**Hand-over note: spraying drone for a hire firm**

The firm hires crop-spraying drones to growers by the day. Users are barely trained, landings are rough, and units come back dirty. It wants a six-rotor electric sprayer with a 16-litre tank, 400 a year.

**Flying**
- Carries 16 kg of liquid. Ready to fly with battery and empty tank: 20 kg at most, as two people lift it.
- Ten minutes in the air per battery on a spraying run that starts full.
- Full thrust at least 1.8 times the full weight.
- Uses their existing packs: 12 cells, 44.4 V, 16 Ah, 25 C, 186 x 196 x 56 mm, 4.8 kg, with a 250 A slow fuse and a keyed two-pole socket.
- Rotor tips within a 2.6 m circle, for take-off from farm tracks.

**Spraying**
- Takes their stock 110-degree flat-fan tips, size 015 (0.6 L/min at 3 bar).
- Empties the tank within 8 minutes, over a strip at least 5 m wide with the tips 1.5 m above the crop.
- Filler opening at least 100 mm.

**Handling**
- Packed for the van: 1,150 x 1,050 x 900 mm at most, with no loose parts to lose. One person readies it in three minutes without tools.
- Clears 150 mm stubble under the tank and its fittings.
- A depot hand changes a motor or its controller in half an hour with hand tools.
- Stands sun, fertiliser, spray and hosing down.

**Money**
- Works cost about €4,000 without battery; special tooling €40,000 in all.

**Our side:** we have machining, sheet and tube work, routing, plastics forming and moulding, printing, welding, finishing and electronics assembly. Castings, forgings, extrusions, rubber and composites come from suppliers. We have no dust extraction for cutting carbon.

The designer's answer:

## What 16 litres does to the loads

The budget is 20 + 16 = 36 kg. My tally of the pieces comes to about 23 kg dry, so I size for 39 kg: 383 N, or 64 N per rotor in hover. For structure I take 150 N at any rotor, above the 130 N or so that the drive can give.

## The choices that set the layout

| Question | Chosen | Rejected, and why |
|---|---|---|
| Propeller | 737 mm on an 810 mm radius; tip circle 2,357 mm | 559 mm: hover power goes as 1/diameter, so 5.0 kW becomes 6.6 kW. 864 mm with the same 73 mm between discs: tip circle 2,738 mm, over the limit |
| Tank | Hung under the frame, between the legs | Sunk through the centre: 16 L at 180 mm deep is 300 x 300 mm, whose corners reach 212 mm out, where the arm roots should be |
| Packing | Arms fold sideways | Plug-in arms: six loose pieces with open power contacts. Folding straight down: the hubs, 90 mm above the arms, would face outward, 2 x (471 + 15 + 90) = 1,152 mm across, which leaves nothing of the 1,150 mm allowed |
| Arm tube | Stock carbon, 35 mm | Aluminium of the same size: about 0.56 kg more for twelve tubes, and less stiff (69 against 90 GPa) |

## Arms that fold and still act as one beam

The inner tube is 35 x 32 mm. At the saddle's outer edge it carries 150 x 0.516 = 77 N m, which is 61 MPa on its section modulus of 1,268 mm³. The outer tube carries less, so its wall is 1 mm: 150 x 0.265 = 40 N m at the mouth of its seat, 45 MPa. In hover the tube beyond the saddle bends at most 64 x 0.516³ / (3 x 1,390) = 2.1 mm.

The fold is a fork and tongue on a 5 mm pin, set 15 mm beside the axis so that the leads pass through a 21 mm bore. A pin alone would rattle. A hand-turned sleeve therefore screws onto the fork, pulls on a shoulder of the tongue and presses the end faces together. If the sleeve took the whole moment, it would pull 49.5 N m / 0.022 m = 2.3 kN, and in hover 64 x 0.33 / 0.022 = 0.96 kN. That a hand's turn clamps so hard, and that the sleeve's O-ring stops it unscrewing in flight, isn't shown: measure both. Too weak a grip needs a lever clamp instead, and a sleeve that creeps needs a catch. The sleeve unscrews in about seven turns, slides back, 50 mm in all, and stays on the arm. The arm then swings 125 degrees to a stop.

## Keeping tank and landing loads out of the centre

Each arm is bonded in two pairs of half clamps between two plates 44 mm apart. Saddles 283 mm out on the arms carry four box rails; these carry legs and tank. A hard landing thus enters the arms through the rails.

The plates are 2 mm 6061-T6 with windows. Carbon plates would have to be bought cut to our outline, since we can't cut carbon; aluminium we rout ourselves. With full thrust on one arm alone I estimate 126 MPa in the plates, against 275 MPa yield; this needs a proof load.

## Pod, motor and propeller

A milled pod clamps the tube's end and holds controller and motor. Direct drive needs no gearbox. Torque is 2.5 N m in hover against 3.4 rated, and 2.5 x 130/63 = 5.2 N m at full thrust against 6 peak. The 550 N allowed after 5 s take 2.5 x 92/63 = 3.7 N m, above the rating, so they need a time limit too, found by a heat run. Two 6001 bearings carry the shaft; the lower takes the thrust, 150 N against a static rating of about 2.4 kN. The blades pivot, so they fold back along the arm.

## Liquid

Three tips give 1.8 L/min and need 8.9 minutes, so there are four: 2.4 L/min, 6.7 minutes. The outer ones stand 884 mm each side of the middle. The bought diaphragm pump gives up to 5 L/min and 0.35 MPa. The battery lies strapped in a bay on top of the tank, open to the rear for changing.

## Current

Hover with a full tank takes about 112 A, full thrust up to 392 A for seconds. The main plug bears 300 A, and 450 A for a minute. Two 8 AWG leads per pole feed a round board with one socket and one 80 A fuse per arm. In each inner tube the leads lie in a coil, which gives the 33 mm that folding draws out. Hoses run under the arms through rubber eyes.

## Pieces, at 400 machines a year

| Pieces | Material | Process | What it asks of the shape |
|---|---|---|---|
| Arm tubes, skids | carbon | bought cut and drilled | straight, plain holes |
| Centre plates | 6061-T6 | routed | rounded windows, broken edges |
| Deck, receiver shelf, battery plate | phenolic laminate | routed | flat; no rotor load |
| Clamps, pods, caps, saddles, holders | 6061-T6 | milled | few set-ups, cutter radii |
| Hinge halves, sleeves, motor bases, bells | 6061-T6 | turned, most then milled | round first |
| Hub plates and straps | 7075-T6 | milled | through holes |
| Legs, hangers, drop tubes | 6061-T6 tube | bent in T4, then aged | radii of at least twice the 18 or 20 mm diameter |
| Rails, braces | 6063-T6 | sawn, drilled | stock sections |
| Cover, tray | ASA | vacuum-formed | sloping walls, openings routed |
| Tank | HDPE | rotationally moulded | even 3 mm wall, rounded edges |
| Threaded necks | HDPE | turned, spin-welded | flat weld lands |
| Tee shells, couplers | PA6-GF30 | moulded | draft, small tools |
| Collars; rings and gasket | EPDM; EPDM and FKM | moulded; die-cut | stretched or sprung into place |

The tooling limit decides the large plastics: injection tools for a shell 520 mm long, or a blow mould for the tank, would take most of the €40,000. Pods are milled rather than die-cast for the same reason.

A rotationally moulded tank shrinks unevenly. Its lugs have 9 mm holes round 6 mm sleeves, which gives 1.5 mm all round, under large washers.

## Building and mending

1. Screw the distribution board to the bottom plate, lay the inner arms on their dowels in the glued lower clamps, close the plates and bolt through before the glue sets.
2. Fit the other electronics, tray and cover.
3. Pin the outer arms, add sleeves, pods and motors.
4. Strap the rails under the arms; add legs, hangers, tank, the strap of its lid and braces.
5. Add nozzles, propellers and battery.

A motor comes off with four screws from below. Its leads have enough slack to lift it and unplug it; the controller under it is held by one screw from below. On the four arms with nozzles the drop socket covers that screw and comes off first, with four more.

## Check against the brief

| Target | Verdict |
|---|---|
| 16 L | To be tested: the ledge on the filler neck marks 16 L by calculation |
| 20 kg dry | **Missed**: about 23 kg. Machined joints and long legs cost the weight. Question to the firm: may its two people lift the drone without the pack, at 23 - 4.8 = 18.2 kg? If not, 3 kg must come off the whole machine, tank and drives included, and its strength be worked out again: pods, hinges and legs together weigh only 6 x (0.30 + 0.28) + 4 x 0.18 = 4.2 kg. The model has none of this lightening yet |
| 10 minutes | To be tested: 6.7 min at a mean 81 A and 3.3 min at 50 A take 11.8 of 16 Ah. Hovering with a full tank lasts only 8.6 min |
| Thrust 1.8 times weight | To be tested: 6 x 130 / 383 = 2.0, but for 5 s only; after that the flight controller allows 550 / 383 = 1.4. Are 5 s enough for the firm? More needs a larger pack fuse and leads |
| Their battery | Met for size: 197 mm between the end stops for 196. The plug has yet to be matched to the firm's socket. To be tested at full thrust: 392 A, against 25 x 16 = 400 A from the pack. The main leads bear 400 A for only 30 s, so the flight controller is set to cut full thrust back to 550 N after 5 s. That is still 1.4 times the weight, and draws 392 x (550 / 780)^1.5 = 232 A at 44.4 V. At 41 V the same power draws the 250 A that leads and fuse bear, so a current limit must be set as well. Whether the slow fuse holds 392 A for those 5 s has to be read from its curve before release; if it blows, the drone falls |
| Tip circle 2.6 m | Met: 2,357 mm |
| Packed size | Met: about 1,020 x 925 x 791 mm, of 1,150 x 1,050 x 900 |
| No loose parts | Met: sleeves and blades stay on, and a rubber strap, whose ring is stretched onto the filler neck, keeps the tank's lid. From neck to the lid's middle it is about 128 mm long. Unscrewing, which lifts the lid 17 mm, takes about 120 mm of that, and the lid's radius is 73 mm, so the lid hangs clear of the mouth during filling |
| Ready in three minutes | To be tested |
| Their tips; empty in 8 min | Tips met. Time to be tested with the pump and hoses: 6.7 min at 3 bar, and 2.1 bar at the tips would still give 8 min |
| Strip 5 m | To be tested in rotor wash; geometry gives 2 x (0.88 + 1.5 tan 55°) = 6.0 m |
| Filler 100 mm | Met: 113 mm at its narrowest |
| Stubble 150 mm | Met: 204 mm under the outlet elbow |
| Rough landings | Not shown: bending of legs and rails with a full tank has to be worked out, then drop-tested; the legs' 1.2 mm wall is the first thing to thicken |
| Motor or controller in half an hour | To be tested |
| Sun, chemicals, hosing | To be tested |
| Cost and tooling | Not costed. Formed shells, moulded tank, milled pods and stock tube serve it, but all must be priced against €4,000 and €40,000 before release |

Weak spots, all still open:
- The sleeves run aluminium on aluminium. They are hard-anodised and greased, but grit can make them gall, so the depot must clean and grease them. If a trial with dirt shows that this isn't enough, the sleeves need another metal.
- With the pack's 250 A fuse alone, a short in one arm could burn its leads or stop every rotor in flight. Each rotor's supply therefore has its own 80 A fuse under the board: it holds the 392 / 6 = 65 A of full thrust and has a third of the pack fuse's rating. That it blows first, and breaks the pack's short-circuit current, has to be tested before release. So has a landing with a full tank and one rotor dead: the opposite one must then idle, the other four carry 383 / 4 = 96 N each, and the heading can't be held. The fuses are soldered, so a blown one means a new board.
- The main plug is the only hard isolation. The firm must say whether that suits its users; otherwise a main switch is needed.
- The first frame gets a proof load of 150 N on one arm before any is hired out.

design.py (build123d, millimetres) builds the pieces and their assembly, and ends with product, the parts list, where each made piece names the folder of its shop programs. Its other words: bodies: what moves as one, the first standing still; joins: how the copies of a body hold; joints: a tree, each at 0 in the pose drawn; stops: copies that meet at the end of a range; cables: drawn only; order: each copy with the way it comes from, and how far; show: about six seconds of the product at work; carries: the load of its use; yearly: how many are made in a year; spec: the ratings, loads, sizes and flows of such a product; drives: what moves each axis; tools: tool points with their payload; balances: it walks, flies, swims or balances. Part 1 of 4:

FILE: design.py
"""Six-rotor spraying drone, 16 litres. The nose points to -y; arm 1 lies along +x, and the others follow anticlockwise."""

from functools import cache
from math import acos, asin, cos, degrees, pi, radians, sin, tan

from build123d import *


X, Y, Z = Vector(1, 0, 0), Vector(0, 1, 0), Vector(0, 0, 1)
PITCH = {3: 0.5, 4: 0.7, 5: 0.8}
CLEAR = {3: 3.4, 4: 4.5, 5: 5.5}

# ---- Arms
MOTOR_R, ARM_Z, ARMS = 810, 684, range(6)
TUBE_D, INNER_WALL, OUTER_WALL = 35, 1.5, 1     # carbon tubes 35 x 32 and, where the moment is smaller, 35 x 33
RING_BORE, SEAL_BORE = TUBE_D - 3, TUBE_D - 1.8  # of the rubber rings and of the thin seal, which are stretched on
TUBE_START = 79
TUBE_PLAY = 0.2                                 # of a drawn metal tube in its seat
SPLIT = 0.4                                     # a clamp's half stops this far short of the tube's middle

# ---- Centre
PLATE_T, PLATE_GAP = 2, 44
PLATE_Z = (ARM_Z - PLATE_GAP / 2 - PLATE_T, ARM_Z + PLATE_GAP / 2)
PLATE_OUTLINE = [(44, -167), (106, -132), (132, -28)]  # one quarter
PLATE_EAR, PLATE_OPENING = (149, 12), 68
WINDOW_R, ARM_WINDOW = 5, (13, 32)              # corner radius; the window between an arm's clamps is so much shorter than their pitch, and so wide
TRAY_RING, SPOKE_W = (26, 38, 72), 12           # in the bottom plate: radii of the ring that holds the tray and of the spokes' ends; their width
# Windows between the arms, in the rear right quarter; those of the top plate leave seats for the modules and the shelf
BOTTOM_WINDOWS = [[(71, 69), (92, 33), (125, 33), (143, 75), (143, 105), (104, 126)], [(0, 104), (29, 104), (54, 148), (42, 159), (0, 159)]]
FREE_WINDOW, SEAT_WINDOW = [(71, 69), (92, 33), (121, 33), (99, 118)], [(70, 67), (108, 85), (100, 119)]
END_WINDOW = [(21, 90), (55, 149), (21, 153)]
CLAMP_W, CLAMP_T, CLAMP_BOLT = 52, 7, 21.5
CLAMP_R = [(86, 124), (86, 160), (86, 160)]     # on a side arm and on the two that follow
ROOT_PEG = (3, 6)                               # ISO 2338; it clocks an arm and sets its length
POST_X, POST_Y, POST_SIZE, POST_LEAN = 151, 96, (10, 18), 5
POST_FACE, POST_SCREW_Z = 163.6, 675
TRAY_SCREWS = [(32, 0), (0, 32), (-32, 0), (0, -32)]
BOARD_R, BOARD_T, BOARD_LIFT, BOARD_SCREW_R = 55, 2, 10, 48
BOARD_SCREWS = [(BOARD_SCREW_R * cos(radians(a)), BOARD_SCREW_R * sin(radians(a))) for a in (30, 150, 210, 330)]
BOARD_Z = PLATE_Z[0] + PLATE_T + BOARD_LIFT
PLUG_GRIP = 0.1
# Keyed plugs: width, height, length of the socket, length of the plug outside it, and of its nose
ARM_PLUG, MAIN_PLUG = (20.8, 10, 23, 11, 9), (40, 20, 0, 32, 14)  # XT90PW; the battery's socket is sunk in its case
SUPPLY_PLUG, PHASE_PLUG, SIGNAL_PLUG = (16, 8, 12, 9, 7), (20, 8, 11, 9, 7), (7, 5, 10, 7, 5)  # XT60, MR60 and three-pin
SOCKET_PINS, SOCKET_LUGS, SOCKET_REACH = (30, 10.9, 3.8), (9.4, 18.9, 1.4, 0.6), 24.6  # XT90PW: radius, pitch and hole of its pins; lead, pitch and slot of its lugs; its mouth
SOCKET_MOUTH = SOCKET_PINS[0] + SOCKET_REACH
FUSE_R, FUSE_SIZE = 48.5, (7, 12, 5)            # under the board, below each arm's socket
MAIN_SLOT, MAIN_PAD, OUTLET_PINS = (11.5, 5), (8, 9), (5, 2.7)  # a slot for the two leads of each pole, at +-x and y; pitch and hole of an XT30
BOARD_OUTLETS = {"pump": (0, -17), "power module": (0, -46)}
OUTLET_H = 10                                   # of an XT30 above the board
DECK_SIZE, DECK_LIFT = (50, 170), 10
DECK_SCREWS = [(x, y) for x in (-10, 10) for y in (-79, 79)]
DECK_Z = PLATE_Z[1] + PLATE_T + DECK_LIFT
RECEIVER_Y, SHELF_DROP = -200, 15               # the compass lies in the nose, far from the power leads and level with them
SHELF_Y, SHELF_SIZE = -176, (44, 86)
SHELF_SCREWS = [(x, y) for x in (-15, 15) for y in (-160, -140)]
RELIEF_AT, RELIEF_SIZE, RELIEF_SCREW, MAIN_LEAD = (-24, 160), (32, 8, 17), 12, 6.5  # the bar that grips the battery's leads
PAD_SIZE = (40, 30, 2)
COLLAR_D, COLLAR_T, COLLAR_NECK, COLLAR_L = 64, 4, 42, 10
COLLAR_R = (150, 200, 200)                      # back of the flange

# ---- Shell
SHELL_WALL, FLOOR_WALL = 1.4, 1.5               # a formed piece is thickest where it meets the tool first
SEAM_Z, SEAM_GAP, TRAY_Z = 668, 0.5, 643.6
SKIRT, SKIRT_OUT = 5, SHELL_WALL + 0.5          # the cover's skirt laps over the tray's rim, sheds water and steadies it
SHELL_WASHER = (9, 0.8)                         # captive on the screws that hold the thin shells
CROWN_Z, CROWN_FALL = 779, 6                    # the cover's top at y = 0, and its fall to the rear in degrees
PANEL_Y, PANEL_SIZE, PANEL_DEPTH = 10, (112, 160), 3
NOTCH_D, NOTCH_DEPTH = COLLAR_NECK + 0.5, 16
VENT_X, VENT_Y, VENT_SIZE = 25, -166, (38, 36)
DRAIN_D, DRAINS = 4, [(x, y) for x in (-35, 35) for y in (-87, 87)]
TRAY_SLOTS = [((0, 234), (60, 10)), ((112, 90), (22, 12)), ((-112, 90), (22, 12))]
GROMMET_AT, GROMMET_D = (-42, 188), 30
LAMP_AT, LAMP_D, LAMP_TILT = (39, -238, 657), 12, (30, 11)  # forward and outward
# The right half from nose to tail: place on the seam, on the crown and on the tray's floor; how upright the wall starts; how far in its shoulder lies
SHELL = [
    ((0, -260), (0, -112), (0, -196), 0.45, 0.45),
    ((34, -255), (20, -110), (30, -195), 0.45, 0.45),
    ((61, -234), (36, -104), (54, -188), 0.45, 0.45),
    ((73, -193), (48, -96), (68, -176), 0.65, 0.45),
    ((98, -170), (58, -86), (91, -158), 0.85, 0.55),
    ((127, -153), (66, -75), (118, -143), 0.65, 0.60),
    ((157, -128), (72, -61), (146, -122), 0.55, 0.60),
    ((163, -84), (77, -42), (152, -82), 0.80, 0.50),
    ((151, -42), (81, -22), (141, -42), 0.85, 0.40),
    ((146, 0), (84, 0), (136, 0), 1.00, 0.30),
    ((151, 42), (87, 34), (141, 42), 0.95, 0.30),
    ((163, 84), (89, 68), (152, 82), 0.80, 0.35),
    ((157, 128), (87, 100), (146, 122), 0.80, 0.30),
    ((127, 153), (79, 122), (118, 143), 0.95, 0.20),
    ((98, 170), (68, 136), (91, 160), 1.00, 0.15),
    ((76, 194), (56, 150), (70, 186), 0.90, 0.30),
    ((66, 236), (43, 168), (58, 226), 0.70, 0.35),
    ((38, 258), (24, 178), (32, 246), 0.65, 0.35),
    ((0, 262), (0, 180), (0, 250), 0.65, 0.35),
]

# ---- Folding joint, measured along the arm from the pivot
FOLD_R, PIVOT_Y, FOLD_ANGLE = 471, 15, 125
PIN_D, PIN_L = 5, 26                            # ISO 2338
FORK_PIN, TONGUE_PIN = PIN_D - 0.02, PIN_D + 0.04  # pressed in, and running
BARREL_D, CABLE_BORE, LIGHT_BORE, SEAT_D = 44, 21, 32, TUBE_D + 0.1
FORK_CHAMBER, TONGUE_CHAMBER = (39, -27, -12), (38, 30, 16)  # diameter, from, to; they save weight, and the tongue's leaves a web that carries the folded stop
LAP, TONGUE_T, KNUCKLE_R = 9, 14, 4.6
BELL_MOUTH = 4                                  # radius at the end of the tongue's bore, where the leads turn in the fold
FORK_D, FORK_END, FORK_SEAT, FORK_PEG = 41, -73, -33, -61
PEG_D, PEG_L = 3, 5
THREAD_D, THREAD_PITCH, THREAD_SPAN = 48, 1.5, (-28, -18)  # M48 x 1.5
TONGUE_D, TONGUE_SHOULDER, TONGUE_SEAT, TONGUE_PEG, TONGUE_END = 41, 19, 32, 44, 74
SLEEVE_D, SLEEVE_END, SLEEVE_NOSE = 53, 25, (47, 8)
SLEEVE_FIT = BARREL_D + 0.2                     # leaves room for the hard anodising
BRAKE_RING, BRAKE_GROOVE = (41, 1.5), (41.5, 14.5, 16.5)  # a greased O-ring squeezed 10% keeps the sleeve from creeping
RING_X = TONGUE_END + 1
SLEEVE_TRAVEL = RING_X - SLEEVE_END
RING_D, RING_T, EYE_DROP, EYE_D, SEAL_T = 46, 5, 35, 19.5, 3
HOSE_D, SUCTION_D = 8, 12

# ---- Pod, measured from the rotor axis and the arm's axis
POD_D, POD_Z, POD_ROOM, POD_FLOOR, POD_SEAT = 88, (-5, 18), 83, -3, 16
KEEL_W, KEEL_Z, KEEL_ROOM, KEEL_FLOOR = 42, -20, (64, 38), -17.5
NOSE = [(30, 28), (54, 18)]
NOSE_START, NOSE_SLOPE, NOSE_CHAMFER = 29, 22, 3
BOSS_D, BOSS_Z = 52, -22
CRADLE_X, CRADLE = (-115, -68), [(27, SPLIT), (27, 6), (9, 20)]
CAP_SCREWS = [(x, y) for x in (-106, -90) for y in (-23, 23)]
CAP_SEAT, CAP_NOTCH, CAP_PEG, CAP_CROWN = 6, 8, -79, 20.5
NOSE_ROOM, NOSE_FLOOR, POD_DRAIN = (10, 39, 34), -13, (-34.5, 2.5)  # from, to and width of a pocket that saves weight; place and size of the drain
PASSAGE_D = 33
MOTOR_SCREW_R, MOTOR_SCREW_Z, MOTOR_POST_D = 36, -1, 12
MOTOR_SCREWS = [(MOTOR_SCREW_R * cos(radians(a)), MOTOR_SCREW_R * sin(radians(a))) for a in (55, 125, 235, 305)]
ESC_X, ESC_SIZE, ESC_THREAD = -4, (60, 34, 15), 7  # one screw in the middle of the boss draws it onto the floor, on thermal paste
ESC_TOP = KEEL_FLOOR + ESC_SIZE[2]
SUPPLY_AT, SIGNAL_AT, PHASE_AT = (-18, -5), (-18, 10), (15.5, -5)  # the mouths of its sockets

# ---- Motor, heights from the arm's axis
MOTOR_D, BASE_Z, BASE_FLOOR = 88, (22, 30.5), 24.5
TOWER_D, TOWER_Z = 34, (21.5, 53.5)
BEARING = (12, 28, 8)                           # 6001
BEARING_SEAT, SLIDING_SEAT, SHAFT_D = BEARING[1] - 0.01, BEARING[1] + 0.02, BEARING[0] + 0.01  # M7 below, where the thrust is taken; G7 above; m5
PRELOAD_SPRING, PRELOAD_GAP = (27, 21, 0.3), 1.5  # a wave washer under the sliding outer ring
BASE_CAVITY, BELL_BORE, BELL_FIT = 24, 13, 0.03  # the bell is pressed on a step of its own, and passes the journals
BASE_SLOT, BASE_SLOT_Z = 7, 17.5
BASE_DRAIN, BASE_DRAIN_Z = 3, 19.2
SHAFT_BORE = (7, 28)
LEAD_HOLE = (-25, 10)
STATOR_D, STATOR_Z, SLOTS, POLES = 81, (32, 52), 36, 42
YOKE_ID, YOKE_Z = 85.4, (31.5, 55)
BELL_EDGE, BELL_TOP, BELL_VENTS = 59, 61, (6, 30, 11, 30)  # vents: count, radius, width, degrees
SHAFT_HEAD, RETAINER, RETAINER_SCREW, RETAINER_GRIP = (16, 2.5), (17, 3), 3.5, 6

# ---- Propeller
BLADE_SWING = (130, 140)                        # back and forward, until it meets the hub
PROP_D, BLADE_PIVOT, ROOT_D, ROOT_T, SHIM_T, BUSH_D = 737, 23, 21, 15, 0.5, 8
HUB_W, HUB_D, HUB_T, HUB_SCREW, STRAP_T, STRAP_SEAT = 22, 36, 6, 12.5, 5.5, 3.5
BLADE_Z = BELL_TOP + HUB_T + SHIM_T + ROOT_T / 2
BLADE_SPRING, SPRING_GAP = (16, 8.2, 0.4, 0.9), 0.65  # a disc spring presses the shims on the root with about 120 N: 0.35 N m of friction
BUSH_FLANGE, BUSH_FIT, BUSH_PILOT, BUSH_THREAD = (11.5, 2), 0.03, 1.5, 12  # the bush is pressed through the hub plate and let into the strap
STRAP_Z = BLADE_Z + ROOT_T / 2 + SHIM_T + SPRING_GAP
# Distance from the pivot, chord, pitch, thickness, sweep
BLADE = [(6, 15, 0, 12, 0), (18, 20, 15, 10.5, 0), (34, 38, 23, 8, -1), (56, 50, 23, 7, -2.5), (84, 53, 20, 6, -3), (118, 51, 17, 5.4, -3), (156, 46, 14.5, 4.6, -2),
         (194, 41, 12.5, 3.9, -1), (232, 35.5, 11, 3.3, 0), (270, 29.5, 9.5, 2.7, 1), (308, 23, 8.5, 2.1, 1.5), (PROP_D / 2 - BLADE_PIVOT, 15, 8, 1.4, 1.5)]

# ---- Rails and landing gear
RAIL_R, RAIL_Z, RAIL_SIZE, RAIL_WALL = 288, ARM_Z - 11, (15, 20), 1.5  # the rails' middle lines meet on the arms at RAIL_R
RAIL_GAP, RAIL_SCREW, TENON_L = 34, 46, 22      # along a rail from that point
TENON_BORE = (8, 23)                            # saves weight
SADDLE_X, SADDLE_W, SADDLE_Z = (272, 294), 52, -22
BAND_X, BAND_W, BAND_T, BAND_EAR, BAND_GRIP = 280, 12, 4, 5, 9
LEG_ALONG, HEAD_SCREW = 82, 6
LEG_X, LEG_Y = (RAIL_R + LEG_ALONG) / 2, (RAIL_R - LEG_ALONG) * sin(radians(60))
LEG_D, LEG_WALL, LEG_TOP, KNEE_Z, KNEE_R, HEEL_R, LEG_SCREW_Z = 20, 1.2, 648, 546, 60, 70, 637
SOCKET_D, SOCKET_FOOT, HEAD_D, HEAD_W, HEAD_Z = 25, 560, 30, 22, 655
FOAM_D, FOAM_TOP, FOAM_END = 42, 156, 212
HEEL = Vector(324, 384, FOAM_D / 2)
SKID_Y, SKID_WALL, LEG_SPIGOT = 156, 2.5, 35
CROSS_PIN, CROSS_PIN_AT = (3, 24), 20           # ISO 8752, sunk through skid and leg, and through socket and drop tube, so far from the outer one's end
BRACE_D, BRACE_WALL, BRACE_Z, BRACE_GAP, BRACE_SCREW = 18, 1, 283, 13, 29
TEE_H, TEE_REACH, TEE_WALL = 26, 37, 2.5
COUPLER_L, COUPLER_WALL = (8, 8), 3             # over the wide and over the narrow tube
EAR_T, SLIT, EAR_SCREW = 4, 1.5, 5              # a pinch screw stands EAR_SCREW outside the bore
HANGER_D, HANGER_WALL, HANGER_R, HANGER_OFF, HANGER_BOLT_Y = 18, 1.2, 36, 27, 95
HOLDER_H, HOLDER_WALL, HOLDER_SEATS, HOLDER_BOLT = 30, 2.5, (-14.4, 37.8), 5  # flats for a bolt that lies above the middle
DRAFT = 1

# ---- Tank
TANK_WALL, TANK_ROUND, BAY_ROUND = 3, 8, 6
BAY_Z, LUG_Z, FLOOR_Z = 410, (449, 471), 270    # the battery's bay is sunk so deep that 16 litres reach the ledge on the neck
NECK_Y, NECK_Z, NECK_TILT, NECK_D = -292, 540, 9, 136  # the middle of the filler's mouth
NECK_FREE, NECK_CONE, NECK_BACK, NECK_FLARE, CHIN, CHIN_SLOPE = 53, 6, 74, 6, (-232, 389), 27
NECK_LEDGE = (44, 1.5, 18)                      # on the neck's front: below the mouth, proud, and how far above it runs out
MOUTH_D, NECK_PITCH, FILLER_H = 124, 3, 20      # M136 x 3
NIPPLE_H, WELD_PILOT = 16, 4
FILLER_LAND, NIPPLE_LAND = 9, 5                 # wide enough to weld on wherever the tank's shrinkage leaves them
OUTLET_Y, OUTLET_Z, OUTLET_D, OUTLET_PITCH, OUTLET_BORE = -88, 248, 36, 2, 22  # M36 x 2
# Corners of the facets on the right side, TANK_ROUND inside the skin
TANK_BODY = [(80, -215, 492), (149, -178, 492), (149, 142, 492), (126, 162, 492), (81, -217, 460), (151, -179, 460), (151, 143, 460), (127, 164, 460),
             (80, -215, 380), (149, -178, 380), (149, 142, 380), (126, 162, 380), (72, -203, 370), (136, -156, 370), (136, 132, 370), (114, 150, 370)]
TANK_BELLY = [(78, -212, 400), (142, -160, 400), (142, 138, 400), (120, 158, 400), (77, -211, 372), (141, -158, 372), (141, 136, 372), (118, 156, 372),
              (76, -205, 347), (128, -130, 324), (124, 70, 316), (92, 112, 316), (68, -152, 303), (40, -110, 278), (40, 70, 278)]
TANK_BUTTRESS = [(104, -212, 489), (146, -190, 489), (144, -160, 489), (70, -206, 489), (102, -215, 460), (148, -191, 460), (98, -214, 384), (147, -190, 384),
                 (138, -156, 384), (68, -204, 384), (114, -184, 338), (104, -150, 338), (80, -176, 338)]
TANK_LUG = [(x, side * y, z) for x, y in ((140, 138), (200, 124)) for side in (-1, 1) for z in (457, 463)]
TANK_GUSSET = [(x, side * 130, z) for x, z in ((152, 470.5), (160, 462.5), (160, 457.5), (152, 449.5)) for side in (-1, 1)]
TANK_THROAT = [(x, y, z) for x, y in ((65, -227), (78, -214), (60, -208)) for z in (404, 487)]
BAY_FLOOR = BAY_Z + TANK_ROUND
TANK_BAY = [(104, -90, BAY_FLOOR), (116, -74, BAY_FLOOR), (116, 124, BAY_FLOOR), (116, -116, 520), (134, -92, 520), (134, 130, 520)]
TANK_GATE = [(92, 112, BAY_FLOOR - 1.5), (92, 190, BAY_FLOOR - 5), (106, 112, 520), (106, 190, 520)]  # the bay is open to the rear, and drains there
TANK_GUTTER = [(10, -76, BAY_FLOOR - 3), (10, 190, BAY_FLOOR - 9), (14, -76, BAY_FLOOR + 12), (14, 190, BAY_FLOOR + 12)]
TANK_GRIP = [(76, -260, 334), (76, -184, 334), (66, -178, 290), (66, -260, 290)]
TANK_FLUTES = [[(x, y + side * (w + more), z) for x, more, z in ((158, 0, 436), (180, 14, 436), (154, 1, 330), (180, 17, 330)) for side in (-1, 1)] for y, w in ((-85, 28), (60, 20))]
NECK = Plane((0, NECK_Y, NECK_Z), x_dir=X, z_dir=Z.rotate(Axis.X, NECK_TILT))
LID_D, LID_H, LID_WALL, LID_RIBS, GASKET_T, VENT_D = 145, 27, 3, 12, 2, 10
GASKET_FITTED = GASKET_T - 0.3
TETHER_W, TETHER_T, TETHER_BOW = 8, 1.5, 10     # the strap that keeps the lid; it stands so far off the lid's side, which gives slack for unscrewing
OUTLET_CAP, OUTLET_FLOOR, PORT_D = 44, 10, 16   # port M16 x 1.5
LUG_HOLE, INSERT_D, INSERT_L, POCKET_L = 9, 7, 8, 10
POCKET_D = INSERT_D - 0.5                       # the wall melts into the insert's knurl
LUG_SLEEVE, WASHER, PLATE_HOLE = (6, 4.2), (15, 4.3, 1.2), 7  # wide holes under large washers take up the tank's shrinkage
PUMP_SCREWS = [(x, y) for x in (-32, 32) for y in (-22, 46)]
BATTERY_Y, BATTERY_SIZE, BATTERY_LIFT = 20, (186, 196, 56), 3
BATTERY_SCREWS = [(x, BATTERY_Y + y) for x in (-104, 104) for y in (-82, 82)]
BATTERY_Z = BAY_Z + BATTERY_LIFT + PLATE_T
BUFFER_SIZE, BUFFER_PLAY = (100, 8, 8), 0.5     # end stops of the battery
BUFFER_Y = (BATTERY_SIZE[1] + BUFFER_SIZE[1]) / 2 + BUFFER_PLAY
BELT_Y, BELT_W, BELT_T = 48, 25, 1.5
BRACKET_T, BRACKET_X, BRACKET_Y = 2, (-66, 42), (-32, 62)
PUMP_Z, PUMP_FOOT, PUMP_HEAD = FLOOR_Z - BRACKET_T - 27, 3, (12, 60)
METER_AT, METER_SCREW = Vector(-52, 28, FLOOR_Z - BRACKET_T - 12), 10
TIE_Z, TIE_SIZE, TIE_LOOP = 610, (2.5, 1), (10.7, 6)  # holds the pump's leads to a leg socket

# ---- Nozzles
DROP_FLANGE, DROP_SCREW_R = (50, 6), 19
DROP_SCREWS = [(DROP_SCREW_R * cos(radians(a)), DROP_SCREW_R * sin(radians(a))) for a in (45, 135, 225, 315)]
DROP_END, DROP_GRIP = {"side": -100, "rear": -86}, 45  # the socket's lower end, from the arm's axis
DROP_ROOM = 22                                  # bored above the tube's seat to save weight
DROP_FALL, DROP_R, DROP_REACH = 76, 40, 102     # of the bent tube, from that end
NOZZLES = [(0, "side", 0, 74), (1, "rear", 120, 82), (2, "rear", -120, 82), (3, "side", 0, 74)]  # arm, socket, the tube's turn from the arm, place on the tube
NOZZLE_CLAMP, NOZZLE_SCREW, INLET_Z, INLET_X, FITTING_L = (38, 26), 16, -35, -50, 19
VALVE_Z, VALVE_TILT, VALVE_L, SPOUT_Z = -53, 35, 50, -104
FAN_TURN, TIP_FLATS = 5, (12, -8)               # the fans lie across the flight, turned so that neighbours pass each other; across the tip's flats, and where they start
BAYONET = (26, 5, 3, 8)                         # across the spout's lugs, their width, height and place
Y_PIECE_L, Y_PIECE_PORT, PUSH_IN = 51, 7, 16


# ================================================================ helpers
def facing(at, way, x=None):
    """A place whose z points that way."""
    return Plane(at, z_dir=way, x_dir=x).location


def bore(at, way, d, depth):
    """Sinks a hole in the part that is being built."""
    add(Solid.make_cylinder(d / 2, depth, Plane(at, z_dir=way)), mode=Mode.SUBTRACT)


def tap(at, way, d, depth):
    """A blind tapped hole, drilled three pitches deeper than its thread."""
    bore(at, way, d, depth)
    bore(at, way, d - PITCH[d], depth + 3 * PITCH[d])


def profile(points, axis=Axis.Z):
    """The half section of a turned piece from (diameter, place along the axis)."""
    along_z = axis.direction == Z
    with BuildSketch(Plane.XZ if along_z else Plane.XY) as half:
        with BuildLine():
            Polyline([(d / 2, s) if along_z else (s, d / 2) for d, s in points], close=True)
        make_face()
    return half.sketch


def turned(points, axis=Axis.Z):
    with BuildPart() as piece:
        revolve(profile(points, axis), axis)
    return piece.part


def ring(outside, inside, length):
    return turned([(inside, 0), (outside, 0), (outside, length), (inside, length)])


def polygon(points, radius=0):
    with BuildSketch() as shape:
        with BuildLine():
            Polyline(points, close=True)
        make_face()
        if radius:
            fillet(shape.vertices(), radius)
    return shape.sketch


def bent(corners, radii):
    """The middle line of a tube through these corners."""
    edges, last = [], corners[0]
    for before, corner, after, r in zip(corners, corners[1:], corners[2:], radii):
        a, b = (corner - before).normalized(), (after - corner).normalized()
        lead = r * tan(acos(a.dot(b)) / 2)
        edges += [Edge.make_line(last, corner - a * lead), Edge.make_tangent_arc(corner - a * lead, a, corner + b * lead)]
        last = corner + b * lead
    return Wire(edges + [Edge.make_line(last, corners[-1])])


def tube_along(path, d, wall):
    with BuildPart() as tube:
        with BuildSketch(Plane(path @ 0, z_dir=path % 0)):
            Circle(d / 2)
            Circle(d / 2 - wall, mode=Mode.SUBTRACT)
        sweep(path=path)
    return tube.part


def thread(male, d, pitch, start, end):
    return {"male": male, "d": d, "pitch": pitch, "from": list(start), "to": list(end)}


# ================================================================ standard parts
HEADS = {"ISO4762": {3: (5.5, 3), 4: (7, 4), 5: (8.5, 5)}, "ISO7380": {3: (5.7, 1.65), 4: (7.6, 2.2), 5: (9.5, 2.75)}, "ISO10642": {3: (6.72, 1.86), 4: (8.96, 2.48)}}
NUTS = {3: (5.5, 2.4, 4), 4: (7, 3.2, 5), 5: (8, 4.7, 6.2)}


@cache
def make_screw(standard, d, length):
    wide, high = HEADS[standard][d] if standard in HEADS else (d, 0)
    head = {"ISO4762": [(d, 0), (wide, 0), (wide, high), (0, high)], "ISO7380": [(d, 0), (wide, 0), (wide * 0.9, high * 0.4), (d * 0.78, high), (0, high)],
            "ISO10642": [(d, -high), (wide, 0), (0, 0)], "ISO4026": [(d, 0), (0, 0)]}[standard]
    with BuildPart() as screw:
        revolve(profile([(0, -length), (d, -length), *head]), Axis.Z)
        with BuildSketch(Plane.XY.offset(head[-1][1])):
            RegularPolygon(d * 0.3, 6, major_radius=False)
        extrude(amount=-d * 0.35, mode=Mode.SUBTRACT)
    return screw.part


@cache
def make_shell_screw():
    """M3 x 8; its captive washer bears on z = 0."""
    wide, thick = SHELL_WASHER
    with BuildPart() as screw:
        add(Pos(Z=thick) * make_screw("ISO7380", 3, 8))
        add(ring(wide, 2, thick))
    return screw.part


@cache
def make_nut(d):
    flats, hexagon, high = NUTS[d]
    with BuildPart() as nut:
        with BuildSketch():
            RegularPolygon(flats / 2, 6, major_radius=False)
        extrude(amount=hexagon)
        Cylinder(flats * 0.46, high, align=(Align.CENTER, Align.CENTER, Align.MIN))
        bore((0, 0, 0), Z, d, high)
    return nut.part


def make_dowel(d, length):
    return turned([(0, 0), (d - 0.6, 0), (d, 0.3), (d, length - 0.3), (d - 0.6, length), (0, length)])


@cache
def make_spacer(length):
    with BuildPart() as spacer:
        with BuildSketch():
            RegularPolygon(2.75, 6, major_radius=False)
        extrude(amount=length)
        bore((0, 0, 0), Z, 3, length)
    return spacer.part


# ================================================================ shell
def crown_z(y):
    return CROWN_Z - y * tan(radians(CROWN_FALL))


CROWN = Plane((0, PANEL_Y, crown_z(PANEL_Y)), x_dir=X, z_dir=Z.rotate(Axis.X, -CROWN_FALL))
POST_NORMAL = X.rotate(Axis.Y, -POST_LEAN)
LAMP_NORMAL = (-Z).rotate(Axis.Y, -LAMP_TILT[1]).rotate(Axis.X, -LAMP_TILT[0])
QUARTERS = [(1, -1), (1, 1), (-1, 1), (-1, -1)]


def mirrored(v, sx, sy):
    return Vector(v.X * sx, v.Y * sy, v.Z)


COVER_SCREWS = [(mirrored(Vector(POST_FACE, POST_Y, POST_SCREW_Z), *q), mirrored(POST_NORMAL, *q)) for q in QUARTERS]
LAMPS = [(mirrored(Vector(LAMP_AT), side, 1), mirrored(LAMP_NORMAL, side, 1)) for side in (1, -1)]


@cache
def shell_body(upper, inset, past=0):
    """The body of the cover or of the tray, inset from its outer face, and running on beyond the seam by past. The cover stands outside the tray there."""
    rows = SHELL + [(*((-x, y) for x, y in row[:3]), *row[3:]) for row in SHELL[-2:0:-1]]
    cap, way, steps = (CROWN.z_dir, 1, 8) if upper else (-Z, -1, 6)

    def spot(row, t):
        seam, crown, floor, upright, shoulder = row
        a = Vector(*seam, SEAM_Z)
        d = Vector(*crown, crown_z(crown[1])) if upper else Vector(*floor, TRAY_Z)
        run, rise = Vector(d.X - a.X, d.Y - a.Y, 0), Z * (d.Z - a.Z)
        b, c = (a + run * 0.04 + rise * upright * 0.8, a + run * shoulder + rise * 0.92) if upper else (a + run * 0.2 + rise * 0.4, a + run * 0.45 + rise * 0.85)
        return a * (1 - t) ** 3 + b * 3 * t * (1 - t) ** 2 + c * 3 * t * t * (1 - t) + d * t ** 3

    def outline(points):
        return Edge.make_spline(points, periodic=True, parameters=list(range(len(points) + 1)))

    sections = []
    for step in range(steps + 1):
        outer, points = outline([spot(row, step / steps) for row in rows]), []
        for row in rows:
            p = spot(row, step / steps)
            up = (spot(row, step / steps + 0.001) - p).normalized()
            inward = up.cross(outer.tangent_at(p)).normalized() * way
            q = p + inward * (inset - SKIRT_OUT * upper * (1 - step / steps))
            if step == 0:
                q += up * ((SEAM_Z - past * way - q.Z) / up.Z)
            if step == steps:
                q -= cap * inset * (1 + inward.dot(cap))
            points.append(q)
        sections.append(Wire([outline(points)]))
    return Solid.make_loft(sections)


def top_panel(inset):
    with BuildPart() as panel:
        with BuildSketch(CROWN.offset(-PANEL_DEPTH - inset)):
            RectangleRounded(PANEL_SIZE[0] - 16, PANEL_SIZE[1] - 16, 20)
        extrude(amount=PANEL_DEPTH + 0.5, taper=-68)
    return panel.part


def cover_room(past):
    return shell_body(True, SHELL_WALL, SKIRT + past) - top_panel(SHELL_WALL)


def notch_outline(k, open_below):
    """The way of arm k and its collar through the shell's wall."""
    way = X.rotate(Axis.Z, 60 * k)
    with BuildSketch(Plane(Z * ARM_Z + way * (COLLAR_R[k % 3] + 4), x_dir=Z.cross(way), z_dir=way)) as notch:
        Circle(NOTCH_D / 2)
        if open_below:
            Rectangle(NOTCH_D, NOTCH_D / 2 + 3, align=(Align.CENTER, Align.MAX))
    return notch.sketch


def make_cover():
    with BuildPart() as cover:
        add(shell_body(True, 0, SKIRT))
        add(top_panel(0), mode=Mode.SUBTRACT)
        add(cover_room(1), mode=Mode.SUBTRACT)
        for k in ARMS:
            extrude(notch_outline(k, True), -NOTCH_DEPTH, mode=Mode.SUBTRACT)
        for at, normal in COVER_SCREWS:
            bore(at + normal * 5, -normal, CLEAR[3], 10)
    return cover.part


def tray_windows():
    with BuildSketch() as windows:
        for at, size in [((side * VENT_X, VENT_Y), VENT_SIZE) for side in (-1, 1)] + TRAY_SLOTS:
            with Locations(at):
                RectangleRounded(*size, 3.5)
        with Locations(GROMMET_AT):
            Circle(GROMMET_D / 2)
    return windows.sketch


def make_tray():
    with BuildPart() as tray:
        add(shell_body(False, 0))
        add(shell_body(False, SHELL_WALL, 1), mode=Mode.SUBTRACT)
        split(bisect_by=Plane.XY.offset(SEAM_Z - SEAM_GAP), keep=Keep.BOTTOM)
        for k in ARMS:
            extrude(notch_outline(k, False), -NOTCH_DEPTH, mode=Mode.SUBTRACT)
        extrude(Pos(Z=TRAY_Z - 1) * tray_windows(), 4, mode=Mode.SUBTRACT)
        for places, d in ((TRAY_SCREWS, CLEAR[3]), (DRAINS, DRAIN_D)):
            for x, y in places:
                bore((x, y, TRAY_Z - 1), Z, d, 4)
        for at, normal in LAMPS:
            bore(at + normal * 6, -normal, LAMP_D, 14)
    return tray.part


def make_root_collar():
    with BuildPart() as collar:
        revolve(profile([(RING_BORE, -COLLAR_L), (COLLAR_NECK, -COLLAR_L), (COLLAR_NECK, 0), (COLLAR_D, 0), (COLLAR_D, COLLAR_T), (RING_BORE, COLLAR_T)]), Axis.Z)
        fillet(collar.edges().filter_by(GeomType.CIRCLE).group_by(Axis.Z)[-1].sort_by(SortBy.RADIUS)[-1], 2.5)
    return collar.part


# ================================================================ centre
ROOT_CLAMPS = [Rot(Z=60 * k) * Pos(r, 0, ARM_Z) for k in ARMS for r in CLAMP_R[k % 3]]
ROOT_BOLTS = [tuple((at * Pos(Y=side * CLAMP_BOLT)).position)[:2] for at in ROOT_CLAMPS for side in (-1, 1)]
POST_SCREWS = [(sx * POST_X, sy * POST_Y) for sx, sy in QUARTERS]
RELIEF_SCREWS = [(RELIEF_AT[0] + side * RELIEF_SCREW, RELIEF_AT[1]) for side in (-1, 1)]


def plate_outline(ears):
    quarter = PLATE_OUTLINE
    if ears:
        x, half = PLATE_EAR
        quarter = [quarter[0], (x + 7, -POST_Y - half), (x + 7, -POST_Y + half), quarter[-1]]
    side = quarter + [(x, -y) for x, y in quarter[::-1]]
    return polygon(side + [(-x, y) for x, y in side[::-1]], 8)


def plate(outline, holes, windows=None):
    with BuildPart() as sheet:
        extrude(outline, PLATE_T, dir=Z)
        if windows:
            extrude(windows, PLATE_T, dir=Z, mode=Mode.SUBTRACT)
        for d, places in holes.items():
            for x, y in places:
                bore((x, y, 0), Z, d, PLATE_T)
    return sheet.part


def plate_windows(bays):
    """A window between the clamps of each arm, and each bay in its quarters."""
    with BuildSketch() as windows:
        for k in ARMS:
            inner, outer = CLAMP_R[k % 3]
            with Locations(Rot(Z=60 * k) * Pos((inner + outer) / 2, 0)):
                Rectangle(outer - inner - ARM_WINDOW[0], ARM_WINDOW[1])
        for points, quarters in bays:
            for sx, sy in quarters:
                add(polygon([(sx * x, sy * y) for x, y in points][::sx * sy]))
        fillet(windows.vertices(), WINDOW_R)
    return windows.sketch


def bottom_windows():
    bore_r, ring_r, rim_r = TRAY_RING
    with BuildSketch() as windows:
        Circle(rim_r)
        Circle(ring_r, mode=Mode.SUBTRACT)
        with PolarLocations(0, len(ARMS), 30):
            Rectangle(rim_r + 1, SPOKE_W, align=(Align.MIN, Align.CENTER), mode=Mode.SUBTRACT)
        fillet(windows.vertices().filter_by(lambda v: abs(v.Y) > 1), WINDOW_R)
        Circle(bore_r)
        add(plate_windows([(points, QUARTERS) for points in BOTTOM_WINDOWS]))
    return windows.sketch


def top_windows():
    with BuildSketch() as windows:
        RegularPolygon(PLATE_OPENING, 12, major_radius=False, rotation=15)
        fillet(windows.vertices(), 10)
        add(plate_windows([(SEAT_WINDOW, QUARTERS[:2]), (FREE_WINDOW, QUARTERS[2:]), (END_WINDOW, QUARTERS)]))
    return windows.sketch


BOTTOM_HOLES = {CLEAR[3]: ROOT_BOLTS + POST_SCREWS + TRAY_SCREWS + BOARD_SCREWS}
TOP_HOLES = {CLEAR[3]: ROOT_BOLTS + DECK_SCREWS + SHELF_SCREWS + RELIEF_SCREWS}
DECK_HOLES, SHELF_HOLES, BATTERY_HOLES = {CLEAR[3]: DECK_SCREWS}, {CLEAR[3]: SHELF_SCREWS}, {PLATE_HOLE: BATTERY_SCREWS}


def make_bottom_plate():
    return plate(plate_outline(True), BOTTOM_HOLES, bottom_windows())


def make_top_plate():  # aluminium with windows, like the bottom plate
    return plate(plate_outline(False), TOP_HOLES, top_windows())


def deck_outline():
    with BuildSketch() as outline:
        RectangleRounded(*DECK_SIZE, 6)
    return outline.sketch


def make_deck():
    return plate(deck_outline(), DECK_HOLES)


def shelf_outline():
    with BuildSketch() as outline:
        with Locations((0, SHELF_Y)):
            RectangleRounded(*SHELF_SIZE, 6)
    return outline.sketch


def make_receiver_shelf():
    return plate(shelf_outline(), SHELF_HOLES)


PEG_SEAT = ROOT_PEG[0] - 0.02


def make_root_clamp():
    """Two halves close solid round the tube and are bonded to it; at full thrust each hands 800 N to its plate. The inner lower half of each arm takes the peg."""
    with BuildPart() as clamp:
        with BuildSketch(Plane.YZ):
            Rectangle(CLAMP_W, PLATE_GAP / 2, align=(Align.CENTER, Align.MIN))
            Circle(SEAT_D / 2, mode=Mode.SUBTRACT)
        extrude(amount=CLAMP_T / 2, both=True)
        chamfer(clamp.edges().filter_by(Axis.X).filter_by(lambda e: abs(e.center().Y) > CLAMP_BOLT), 0.8)
        for side in (-1, 1):
            bore((0, side * CLAMP_BOLT, 0), Z, CLEAR[3], PLATE_GAP / 2)
        bore((0, 0, 0), Z, PEG_SEAT, PLATE_GAP / 2)
    return clamp.part


POST_SEAT = Vector(POST_FACE - POST_X, 0, POST_SCREW_Z - PLATE_Z[0] - PLATE_T)
POST_SECTION = [(-5, 0), (6, 0), *((POST_SEAT.X + (POST_SEAT.Z - z) * tan(radians(POST_LEAN)), z) for z in (9, POST_SIZE[1])), (-5, POST_SIZE[1])]
POST_TAPS = [(Vector(), Z, 7), (POST_SEAT, -POST_NORMAL, 7)]


def make_cover_post():
    with BuildPart() as post:
        extrude(Plane.XZ * polygon(POST_SECTION), POST_SIZE[0] / 2, both=True)
        for at, way, depth in POST_TAPS:
            tap(at, way, 3, depth)
    return post.part

def make_distribution_board():
    with BuildPart() as board:
        Cylinder(BOARD_R, BOARD_T, align=(Align.CENTER, Align.CENTER, Align.MIN))
        for x, y in BOARD_SCREWS:
            bore((x, y, 0), Z, 3.2, BOARD_T)
        for side in (-1, 1):
            for k in ARMS:
                bore(Vector(SOCKET_PINS[0], side * SOCKET_PINS[1] / 2).rotate(Axis.Z, 60 * k), Z, SOCKET_PINS[2], BOARD_T)
            for x, y in BOARD_OUTLETS.values():
                bore((x + side * OUTLET_PINS[0] / 2, y, 0), Z, OUTLET_PINS[1], BOARD_T)
        with BuildSketch():
            with PolarLocations(SOCKET_PINS[0] + SOCKET_LUGS[0], len(ARMS)):
                with GridLocations(0, SOCKET_LUGS[1], 1, 2):
                    SlotOverall(*SOCKET_LUGS[2:])
            with Locations(*((side * MAIN_PAD[0], MAIN_PAD[1]) for side in (-1, 1))):
                SlotOverall(*MAIN_SLOT, rotation=90)
        extrude(amount=BOARD_T, mode=Mode.SUBTRACT)
    return board.part


def keyed(length, wide, high):
    """A body along x with two corners cut off, so that it mates one way only."""
    key = 0.3 * high
    with BuildPart() as body:
        extrude(Plane.YZ * polygon([(-wide / 2, 0), (wide / 2 - key, 0), (wide / 2, key), (wide / 2, high - key), (wide / 2 - key, high), (-wide / 2, high)]), length, dir=X)
    return body.part


def plug_nose(kind, grip=0):
    """Sockets and plugs meet at x = 0, and the plug is drawn out toward +x."""
    (wide, high, *_, deep), wall = kind, 0.12 * kind[1]
    return Pos(-deep, 0, wall) * keyed(deep, wide - 2 * wall + grip, high - 2 * wall)


def socket(kind):
    with BuildPart() as body:
        add(Pos(-kind[2]) * keyed(kind[2], *kind[:2]))
        add(plug_nose(kind), mode=Mode.SUBTRACT)
    return body.part


def plug(kind):
    with BuildPart() as body:
        add(keyed(kind[3], *kind[:2]))
        add(plug_nose(kind, PLUG_GRIP))
    return body.part


def make_power_socket():  # its pins and lugs are left off
    return socket(ARM_PLUG)


def make_power_plug():
    return plug(ARM_PLUG)


def make_rotor_fuse():
    """It hangs under z = 0, on its two end caps."""
    deep, long, high = FUSE_SIZE
    with BuildPart() as fuse:
        with Locations((0, 0, -0.3)):
            Box(deep - 0.6, long - 1, high - 0.6, align=(Align.CENTER, Align.CENTER, Align.MAX))
        with GridLocations(0, long - 2.5, 1, 2):
            Box(deep, 2.5, high, align=(Align.CENTER, Align.CENTER, Align.MAX))
    return fuse.part


def module(length, width, height, ports):
    """A cased electronic unit with rows of sockets in its lid."""
    with BuildPart() as case:
        with BuildSketch():
            RectangleRounded(length, width, 4)
        extrude(amount=height)
        chamfer(case.edges().group_by(Axis.Z)[-1], 1)
        with BuildSketch(Plane.XY.offset(height)):
            with Locations(*ports):
                Rectangle(7, 5)
        extrude(amount=-2, mode=Mode.SUBTRACT)
    return case.part


CONTROLLER_SIZE, MODULE_SIZE, PUCK_SIZE = (72, 46, 16), (54, 36, 15), (54, 15)
CONTROLLER_PORTS = [(x, y) for x in (-28, -14, 0, 14, 28) for y in (-15, 15)]
MODULE_PORTS = [(-19, -10), (-19, 0), (-19, 10), (14, 8), (14, -8)]


def make_satellite_receiver():
    with BuildPart() as puck:
        Cylinder(PUCK_SIZE[0] / 2, PUCK_SIZE[1], align=(Align.CENTER, Align.CENTER, Align.MIN))
        fillet(puck.edges().group_by(Axis.Z)[-1], 5)
    return puck.part


def make_module_pad():
    with BuildPart() as pad:
        with BuildSketch():
            RectangleRounded(*PAD_SIZE[:2], 3)
        extrude(amount=PAD_SIZE[2])
    return pad.part


def make_strain_relief():
    """It hangs under z = 0 and presses the four leads against the plate."""
    with BuildPart() as bar:
        Box(*RELIEF_SIZE, align=(Align.CENTER, Align.CENTER, Align.MAX))
        Box(2 * MAIN_LEAD + 0.5, RELIEF_SIZE[1], 2 * MAIN_LEAD - 0.6, align=(Align.CENTER, Align.CENTER, Align.MAX), mode=Mode.SUBTRACT)
        for side in (-1, 1):
            bore((side * RELIEF_SCREW, 0, 0), -Z, CLEAR[3], RELIEF_SIZE[2])
    return bar.part


def make_lamp():
    return turned([(0, 1), (LAMP_D - 4, 1), (LAMP_D - 3, 2), (LAMP_D - 0.1, 2), (LAMP_D - 0.1, -12), (0, -12)])


def make_grommet(hole, panel, lip):
    inside, outside = hole - 2 * lip, hole + 2 * lip
    return turned([(inside, -lip), (outside, -lip), (outside, 0), (hole, 0), (hole, panel), (outside, panel), (outside, panel + lip), (inside, panel + lip)])


# ================================================================ arms
INNER_L = FOLD_R + FORK_SEAT - TUBE_START
OUTER_L = MOTOR_R + CRADLE_X[1] - FOLD_R - TONGUE_SEAT
INNER_HOLES = [((FOLD_R + FORK_PEG - TUBE_START, side * TUBE_D / 2, 0), -Y * side, PEG_D + 0.1) for side in (-1, 1)]
ROOT_HOLE = ((CLAMP_R[0][0] - TUBE_START, 0, -TUBE_D / 2), Z, ROOT_PEG[0] + 0.05)
OUTER_HOLES = [((TONGUE_PEG - TONGUE_SEAT, side * TUBE_D / 2, 0), -Y * side, PEG_D + 0.1) for side in (-1, 1)]
OUTER_HOLES += [((OUTER_L + CAP_PEG - CRADLE_X[1], 0, TUBE_D / 2), -Z, PEG_D + 0.1)]


def straight_tube(d, wall, length, holes=()):
    with BuildPart() as tube:
        with BuildSketch(Plane.YZ):
            Circle(d / 2)
            Circle(d / 2 - wall, mode=Mode.SUBTRACT)
        extrude(amount=length)
        for at, way, hole in holes:
            bore(at, way, hole, wall + 2)
    return tube.part


def make_inner_tube():
    return straight_tube(TUBE_D, INNER_WALL, INNER_L, [*INNER_HOLES, ROOT_HOLE])


def make_outer_tube():
    return straight_tube(TUBE_D, OUTER_WALL, OUTER_L, OUTER_HOLES)


def knuckle_relief(way, reach):
    """What a hinge half gives up beside the pivot so that it can fold. It reaches past the pivot toward way; its ramp is the folded stop."""
    slope = tan(radians(180 - FOLD_ANGLE) / 2)
    foot = Vector(-way * KNUCKLE_R / slope, KNUCKLE_R)
    with BuildSketch() as relief:
        with BuildLine():
            bow = ThreePointArc((way * (reach - KNUCKLE_R), KNUCKLE_R), (way * (reach - KNUCKLE_R * (1 - cos(radians(45)))), KNUCKLE_R * sin(radians(45))), (way * reach, 0))
            Polyline(bow @ 1, (way * reach, -5), (way * (reach + 10), -5), (way * (reach + 10), 16), (-way * 8.5 / slope, 16), (-way * 8.5 / slope, 8.5), foot, bow @ 0)
        make_face()
        with Locations(foot + Vector(way * 1, 4)):
            Circle(4.3) # run-out for the cutter
    return Pos(Y=PIVOT_Y) * relief.sketch


FORK_OUTSIDE = [(FORK_D - 1, FORK_END), (FORK_D, FORK_END + 0.5), (FORK_D, THREAD_SPAN[0]), (THREAD_D - 2, THREAD_SPAN[0]), (THREAD_D, THREAD_SPAN[0] + 1),
                (THREAD_D, THREAD_SPAN[1] - 1), (THREAD_D - 2, THREAD_SPAN[1]), (BARREL_D, THREAD_SPAN[1]), (BARREL_D, LAP - 0.5), (BARREL_D - 1, LAP)]
FORK_INSIDE = [(SEAT_D + 1, FORK_END), (SEAT_D, FORK_END + 0.5), (SEAT_D, FORK_SEAT), (LIGHT_BORE, FORK_SEAT), (LIGHT_BORE, FORK_CHAMBER[2]), (CABLE_BORE + 2, FORK_CHAMBER[2]),
               (CABLE_BORE, FORK_CHAMBER[2] + 1), (CABLE_BORE, LAP)]
TONGUE_LAP = LAP - 0.2
TONGUE_OUTSIDE = [(TONGUE_D - 1, TONGUE_END), (TONGUE_D, TONGUE_END - 0.5), (TONGUE_D, TONGUE_SHOULDER), (BARREL_D, TONGUE_SHOULDER), (BARREL_D, 0.5 - TONGUE_LAP), (BARREL_D - 1, -TONGUE_LAP)]
TONGUE_INSIDE = [(SEAT_D + 1, TONGUE_END), (SEAT_D, TONGUE_END - 0.5), (SEAT_D, TONGUE_SEAT), (LIGHT_BORE, TONGUE_SEAT), (LIGHT_BORE, TONGUE_CHAMBER[2]), (CABLE_BORE + 2, TONGUE_CHAMBER[2]),
                 (CABLE_BORE, TONGUE_CHAMBER[2] - 1), (CABLE_BORE, -TONGUE_LAP)]
PIN_SPOT, FORK_SLOT = 6, TONGUE_T + 0.1


def chamber(d, start, end):
    return profile([(0, start), (d, start), (d, end), (0, end)], Axis.X)


def make_hinge_fork():
    with BuildPart() as fork:
        revolve(profile(FORK_OUTSIDE + FORK_INSIDE[::-1], Axis.X), Axis.X)
        revolve(chamber(*FORK_CHAMBER), Axis.X, mode=Mode.SUBTRACT)
        Box(2 * LAP, BARREL_D + 2, FORK_SLOT, mode=Mode.SUBTRACT)
        extrude(knuckle_relief(1, LAP), BARREL_D / 2, both=True, mode=Mode.SUBTRACT)
        bore((0, PIVOT_Y, -BARREL_D / 2), Z, FORK_PIN, BARREL_D)
        bore((0, PIVOT_Y, PIN_L / 2), Z, PIN_SPOT, 10)
        bore((FORK_PEG, -FORK_D / 2, 0), Y, PEG_D, FORK_D)
    return fork.part


def make_hinge_tongue():
    with BuildPart() as tongue:
        revolve(profile(TONGUE_OUTSIDE + TONGUE_INSIDE[::-1], Axis.X), Axis.X)
        fillet(tongue.edges().filter_by(GeomType.CIRCLE).group_by(Axis.X)[0].sort_by(SortBy.RADIUS)[0], BELL_MOUTH)
        revolve(chamber(*TONGUE_CHAMBER), Axis.X, mode=Mode.SUBTRACT)
        d, start, end = BRAKE_GROOVE
        revolve(profile([(d, start), (BARREL_D, start), (BARREL_D, end), (d, end)], Axis.X), Axis.X, mode=Mode.SUBTRACT)
        with Locations((0, 0, TONGUE_T / 2 + 10), (0, 0, -TONGUE_T / 2 - 10)):
            Box(2 * LAP, BARREL_D + 2, 20, mode=Mode.SUBTRACT)
        extrude(knuckle_relief(-1, TONGUE_LAP), BARREL_D / 2, both=True, mode=Mode.SUBTRACT)
        bore((0, PIVOT_Y, -TONGUE_T / 2), Z, TONGUE_PIN, TONGUE_T)
        bore((TONGUE_PEG, -TONGUE_D / 2, 0), Y, PEG_D, TONGUE_D)
    return tongue.part


SLEEVE_RELIEF = (THREAD_D + 0.5, THREAD_SPAN[1] + 1, THREAD_SPAN[1] + 4)
SLEEVE_OUTSIDE = [(SLEEVE_D - 2, THREAD_SPAN[0]), (SLEEVE_D, THREAD_SPAN[0] + 1), (SLEEVE_D, SLEEVE_END - SLEEVE_NOSE[1]), (SLEEVE_NOSE[0], SLEEVE_END - 2), (SLEEVE_NOSE[0], SLEEVE_END)]
SLEEVE_BORE = [(SLEEVE_FIT + 1.4, SLEEVE_RELIEF[2]), (SLEEVE_FIT, SLEEVE_RELIEF[2] + 1.2), (SLEEVE_FIT, TONGUE_SHOULDER), (TONGUE_D + 0.3, TONGUE_SHOULDER), (TONGUE_D + 0.3, SLEEVE_END)]


def make_lock_sleeve():  # knurled outside
    d, start, end = SLEEVE_RELIEF
    return turned(SLEEVE_OUTSIDE + SLEEVE_BORE[::-1] + [(d, end), (d, start), (THREAD_D, start), (THREAD_D, THREAD_SPAN[0])], Axis.X)


def make_sleeve_ring():
    inside, cord = BRAKE_RING
    with BuildPart() as band:
        Torus((inside + cord) / 2, cord / 2)
    return band.part


def arm_ring(thick, eye=False, outside=RING_D, inside=RING_BORE):
    with BuildPart() as band:
        with BuildSketch() as shape:
            Circle(outside / 2)
            if eye:
                with Locations((0, -EYE_DROP)):
                    Circle(EYE_D / 2)
                    Rectangle(8, EYE_DROP - TUBE_D / 2, align=(Align.CENTER, Align.MIN))
                fillet(shape.vertices().filter_by(lambda v: abs(abs(v.X) - 4) < 0.01), 2)
                with Locations((0, -EYE_DROP)):
                    Circle(HOSE_D / 2 + 0.75, mode=Mode.SUBTRACT)
            Circle(inside / 2, mode=Mode.SUBTRACT)
        extrude(amount=thick)
    return band.part


def make_hose_ring():
    return arm_ring(RING_T, eye=True)


def make_stop_ring():
    return arm_ring(RING_T)


def make_pod_seal():
    return arm_ring(SEAL_T, outside=2 * CRADLE[-1][1], inside=SEAL_BORE)


# ================================================================ pod and motor
def pod_plan(dish):
    """The pod from above with its dish, or its keel alone."""
    (x0, y0), (x1, y1) = NOSE
    half = [(CRADLE_X[0], CRADLE[0][0]), (CRADLE_X[1] + 2, CRADLE[0][0]), (CRADLE_X[1] + 10, KEEL_W / 2), (x0 - 10, KEEL_W / 2), (x0, y0), (x1, y1)]
    with BuildSketch() as plan:
        add(polygon([(x, -y) for x, y in half] + half[::-1]))
        Circle((POD_D if dish else BOSS_D) / 2)
        fillet(plan.vertices().filter_by(lambda v: CRADLE_X[1] < v.X < x1 - 1), 6.5)
    return plan.sketch


def pod_room(posts):
    with BuildSketch() as room:
        Circle(POD_ROOM / 2)
        if posts:
            with Locations(*MOTOR_SCREWS):
                Circle(MOTOR_POST_D / 2, mode=Mode.SUBTRACT)
            fillet(room.vertices(), 4.5)
    return room.sketch


def keel_room():
    with BuildSketch() as room:
        with Locations((ESC_X, 0)):
            RectangleRounded(*KEEL_ROOM, 6.5)
        Circle(BOSS_D / 2 - 2.5)
    return room.sketch


def nose_room():
    start, end, wide = NOSE_ROOM
    with BuildSketch() as room:
        with Locations(((start + end) / 2, 0)):
            RectangleRounded(end - start, wide, 6.5)
    return room.sketch


def clamp_section(way, crown):
    half = [(y, way * z) for y, z in [*CRADLE[:-1], (CRADLE[-1][0], crown)]]
    return Plane.YZ * polygon(half + [(-y, z) for y, z in half[::-1]])


PASSAGE_END = ESC_X - KEEL_ROOM[0] / 2 + 2


def make_pod():
    mouth, neck = CRADLE_X
    tip = NOSE[1][0]
    with BuildPart() as pod:
        extrude(Pos(Z=POD_Z[0]) * pod_plan(True), POD_Z[1] - POD_Z[0], dir=Z)
        extrude(Pos(Z=KEEL_Z) * pod_plan(False), POD_Z[0] - KEEL_Z, dir=Z)
        add(Solid.make_cylinder(BOSS_D / 2, KEEL_Z - BOSS_Z, Plane.XY.offset(BOSS_Z)))
        with Locations((neck, 0, 0)):
            Box(neck - mouth, POD_D, POD_D, align=(Align.MAX, Align.CENTER, Align.CENTER), mode=Mode.SUBTRACT)
        extrude(Pos(mouth) * clamp_section(-1, CRADLE[-1][1]), neck - mouth, dir=X)
        with BuildSketch(Plane.XZ):
            add(polygon([(NOSE_START, KEEL_Z), (tip + 1, KEEL_Z), (tip + 1, KEEL_Z + (tip + 1 - NOSE_START) * tan(radians(NOSE_SLOPE)))]))
            add(polygon([(tip - NOSE_CHAMFER, POD_Z[1]), (tip, POD_Z[1] - NOSE_CHAMFER), (tip, POD_Z[1])]))
        extrude(amount=POD_D / 2, both=True, mode=Mode.SUBTRACT)
        bore((mouth, 0, 0), X, TUBE_D, neck - mouth)
        bore((neck, 0, 0), X, PASSAGE_D, PASSAGE_END - neck)
        extrude(Pos(Z=POD_SEAT) * pod_room(False), POD_Z[1] - POD_SEAT, dir=Z, mode=Mode.SUBTRACT)
        extrude(Pos(Z=POD_FLOOR) * pod_room(True), POD_SEAT - POD_FLOOR, dir=Z, mode=Mode.SUBTRACT)
        extrude(Pos(Z=KEEL_FLOOR) * keel_room(), POD_FLOOR - KEEL_FLOOR, dir=Z, mode=Mode.SUBTRACT)
        extrude(Pos(Z=NOSE_FLOOR) * nose_room(), POD_FLOOR - NOSE_FLOOR, dir=Z, mode=Mode.SUBTRACT)
        bore((POD_DRAIN[0], 0, KEEL_Z), Z, POD_DRAIN[1], KEEL_FLOOR - KEEL_Z)
        with Locations(facing((0, 0, BOSS_Z), -Z)):
            CounterSinkHole(CLEAR[4] / 2, HEADS["ISO10642"][4][0] / 2, KEEL_FLOOR - BOSS_Z, counter_sink_angle=90)
        for x, y in MOTOR_SCREWS:
            bore((x, y, POD_SEAT), -Z, CLEAR[4], POD_SEAT - POD_Z[0])
            bore((x, y, MOTOR_SCREW_Z), -Z, 8, MOTOR_SCREW_Z - POD_Z[0])
        for x, y in DROP_SCREWS:
            bore((x, y, BOSS_Z), Z, 3, KEEL_FLOOR - BOSS_Z)
        for x, y in CAP_SCREWS:
            bore((x, y, 0), -Z, 3, -KEEL_Z)
    return pod.part


def make_pod_cap():
    mouth, neck = CRADLE_X
    with BuildPart() as cap:
        extrude(Pos(mouth) * clamp_section(1, CAP_CROWN), neck - mouth - 0.5, dir=X)
        bore((mouth, 0, 0), X, TUBE_D, neck - mouth)
        for x, y in CAP_SCREWS:
            with BuildSketch(Plane.XY.offset(CAP_SEAT)):
                with Locations((x, y * 1.25)):
                    SlotCenterToCenter(abs(y) / 2, CAP_NOTCH, rotation=90)
            extrude(amount=TUBE_D / 2, mode=Mode.SUBTRACT)
            bore((x, y, 0), Z, CLEAR[3], CAP_SEAT)
        bore((CAP_PEG, 0, 0), Z, PEG_D, TUBE_D)
    return cap.part


ESC_SOCKETS = {"Supply plug": (SUPPLY_PLUG, Pos(*SUPPLY_AT, ESC_TOP + SUPPLY_PLUG[1]) * Rot(Y=180)),  # XT60: minus lies on the side of the cut corners
               "Signal plug": (SIGNAL_PLUG, Pos(*SIGNAL_AT, ESC_TOP) * Rot(Z=180)),
               "Phase plug": (PHASE_PLUG, Pos(*PHASE_AT, ESC_TOP) * Rot(Z=90))}


def make_speed_controller():
    """About the rotor's axis. Its sockets lie on its lid, where fingers reach them once the motor is off."""
    with BuildPart() as potted:
        with BuildSketch(Plane.XY.offset(KEEL_FLOOR)):
            with Locations((ESC_X, 0)):
                RectangleRounded(*ESC_SIZE[:2], 5)
        extrude(amount=ESC_SIZE[2])
        add([at * socket(kind) for kind, at in ESC_SOCKETS.values()])
        tap((0, 0, KEEL_FLOOR), Z, 4, ESC_THREAD)
    return potted.part


BASE_UNDERSIDE = [(BEARING[1] + 0.6, TOWER_Z[0]), (62, TOWER_Z[0]), (64, POD_SEAT), (POD_ROOM - 1.1, POD_SEAT)]
BASE_OUTSIDE = [(POD_ROOM - 0.1, POD_SEAT + 0.5), (POD_ROOM - 0.1, BASE_Z[0]), (MOTOR_D, BASE_Z[0]), (MOTOR_D, BASE_Z[1])]
BASE_TOWER = [(TOWER_D - 1, TOWER_Z[1]), (TOWER_D, TOWER_Z[1] - 0.5), (TOWER_D, STATOR_Z[0]), (TOWER_D + 3, STATOR_Z[0]), (TOWER_D + 3, BASE_Z[1])]
BASE_WELL = (TOWER_D + 3, MOTOR_D - 3)
BEARING_Z = (TOWER_Z[0], TOWER_Z[1] - BEARING[2])
SPRING_Z = BEARING_Z[1] - PRELOAD_GAP
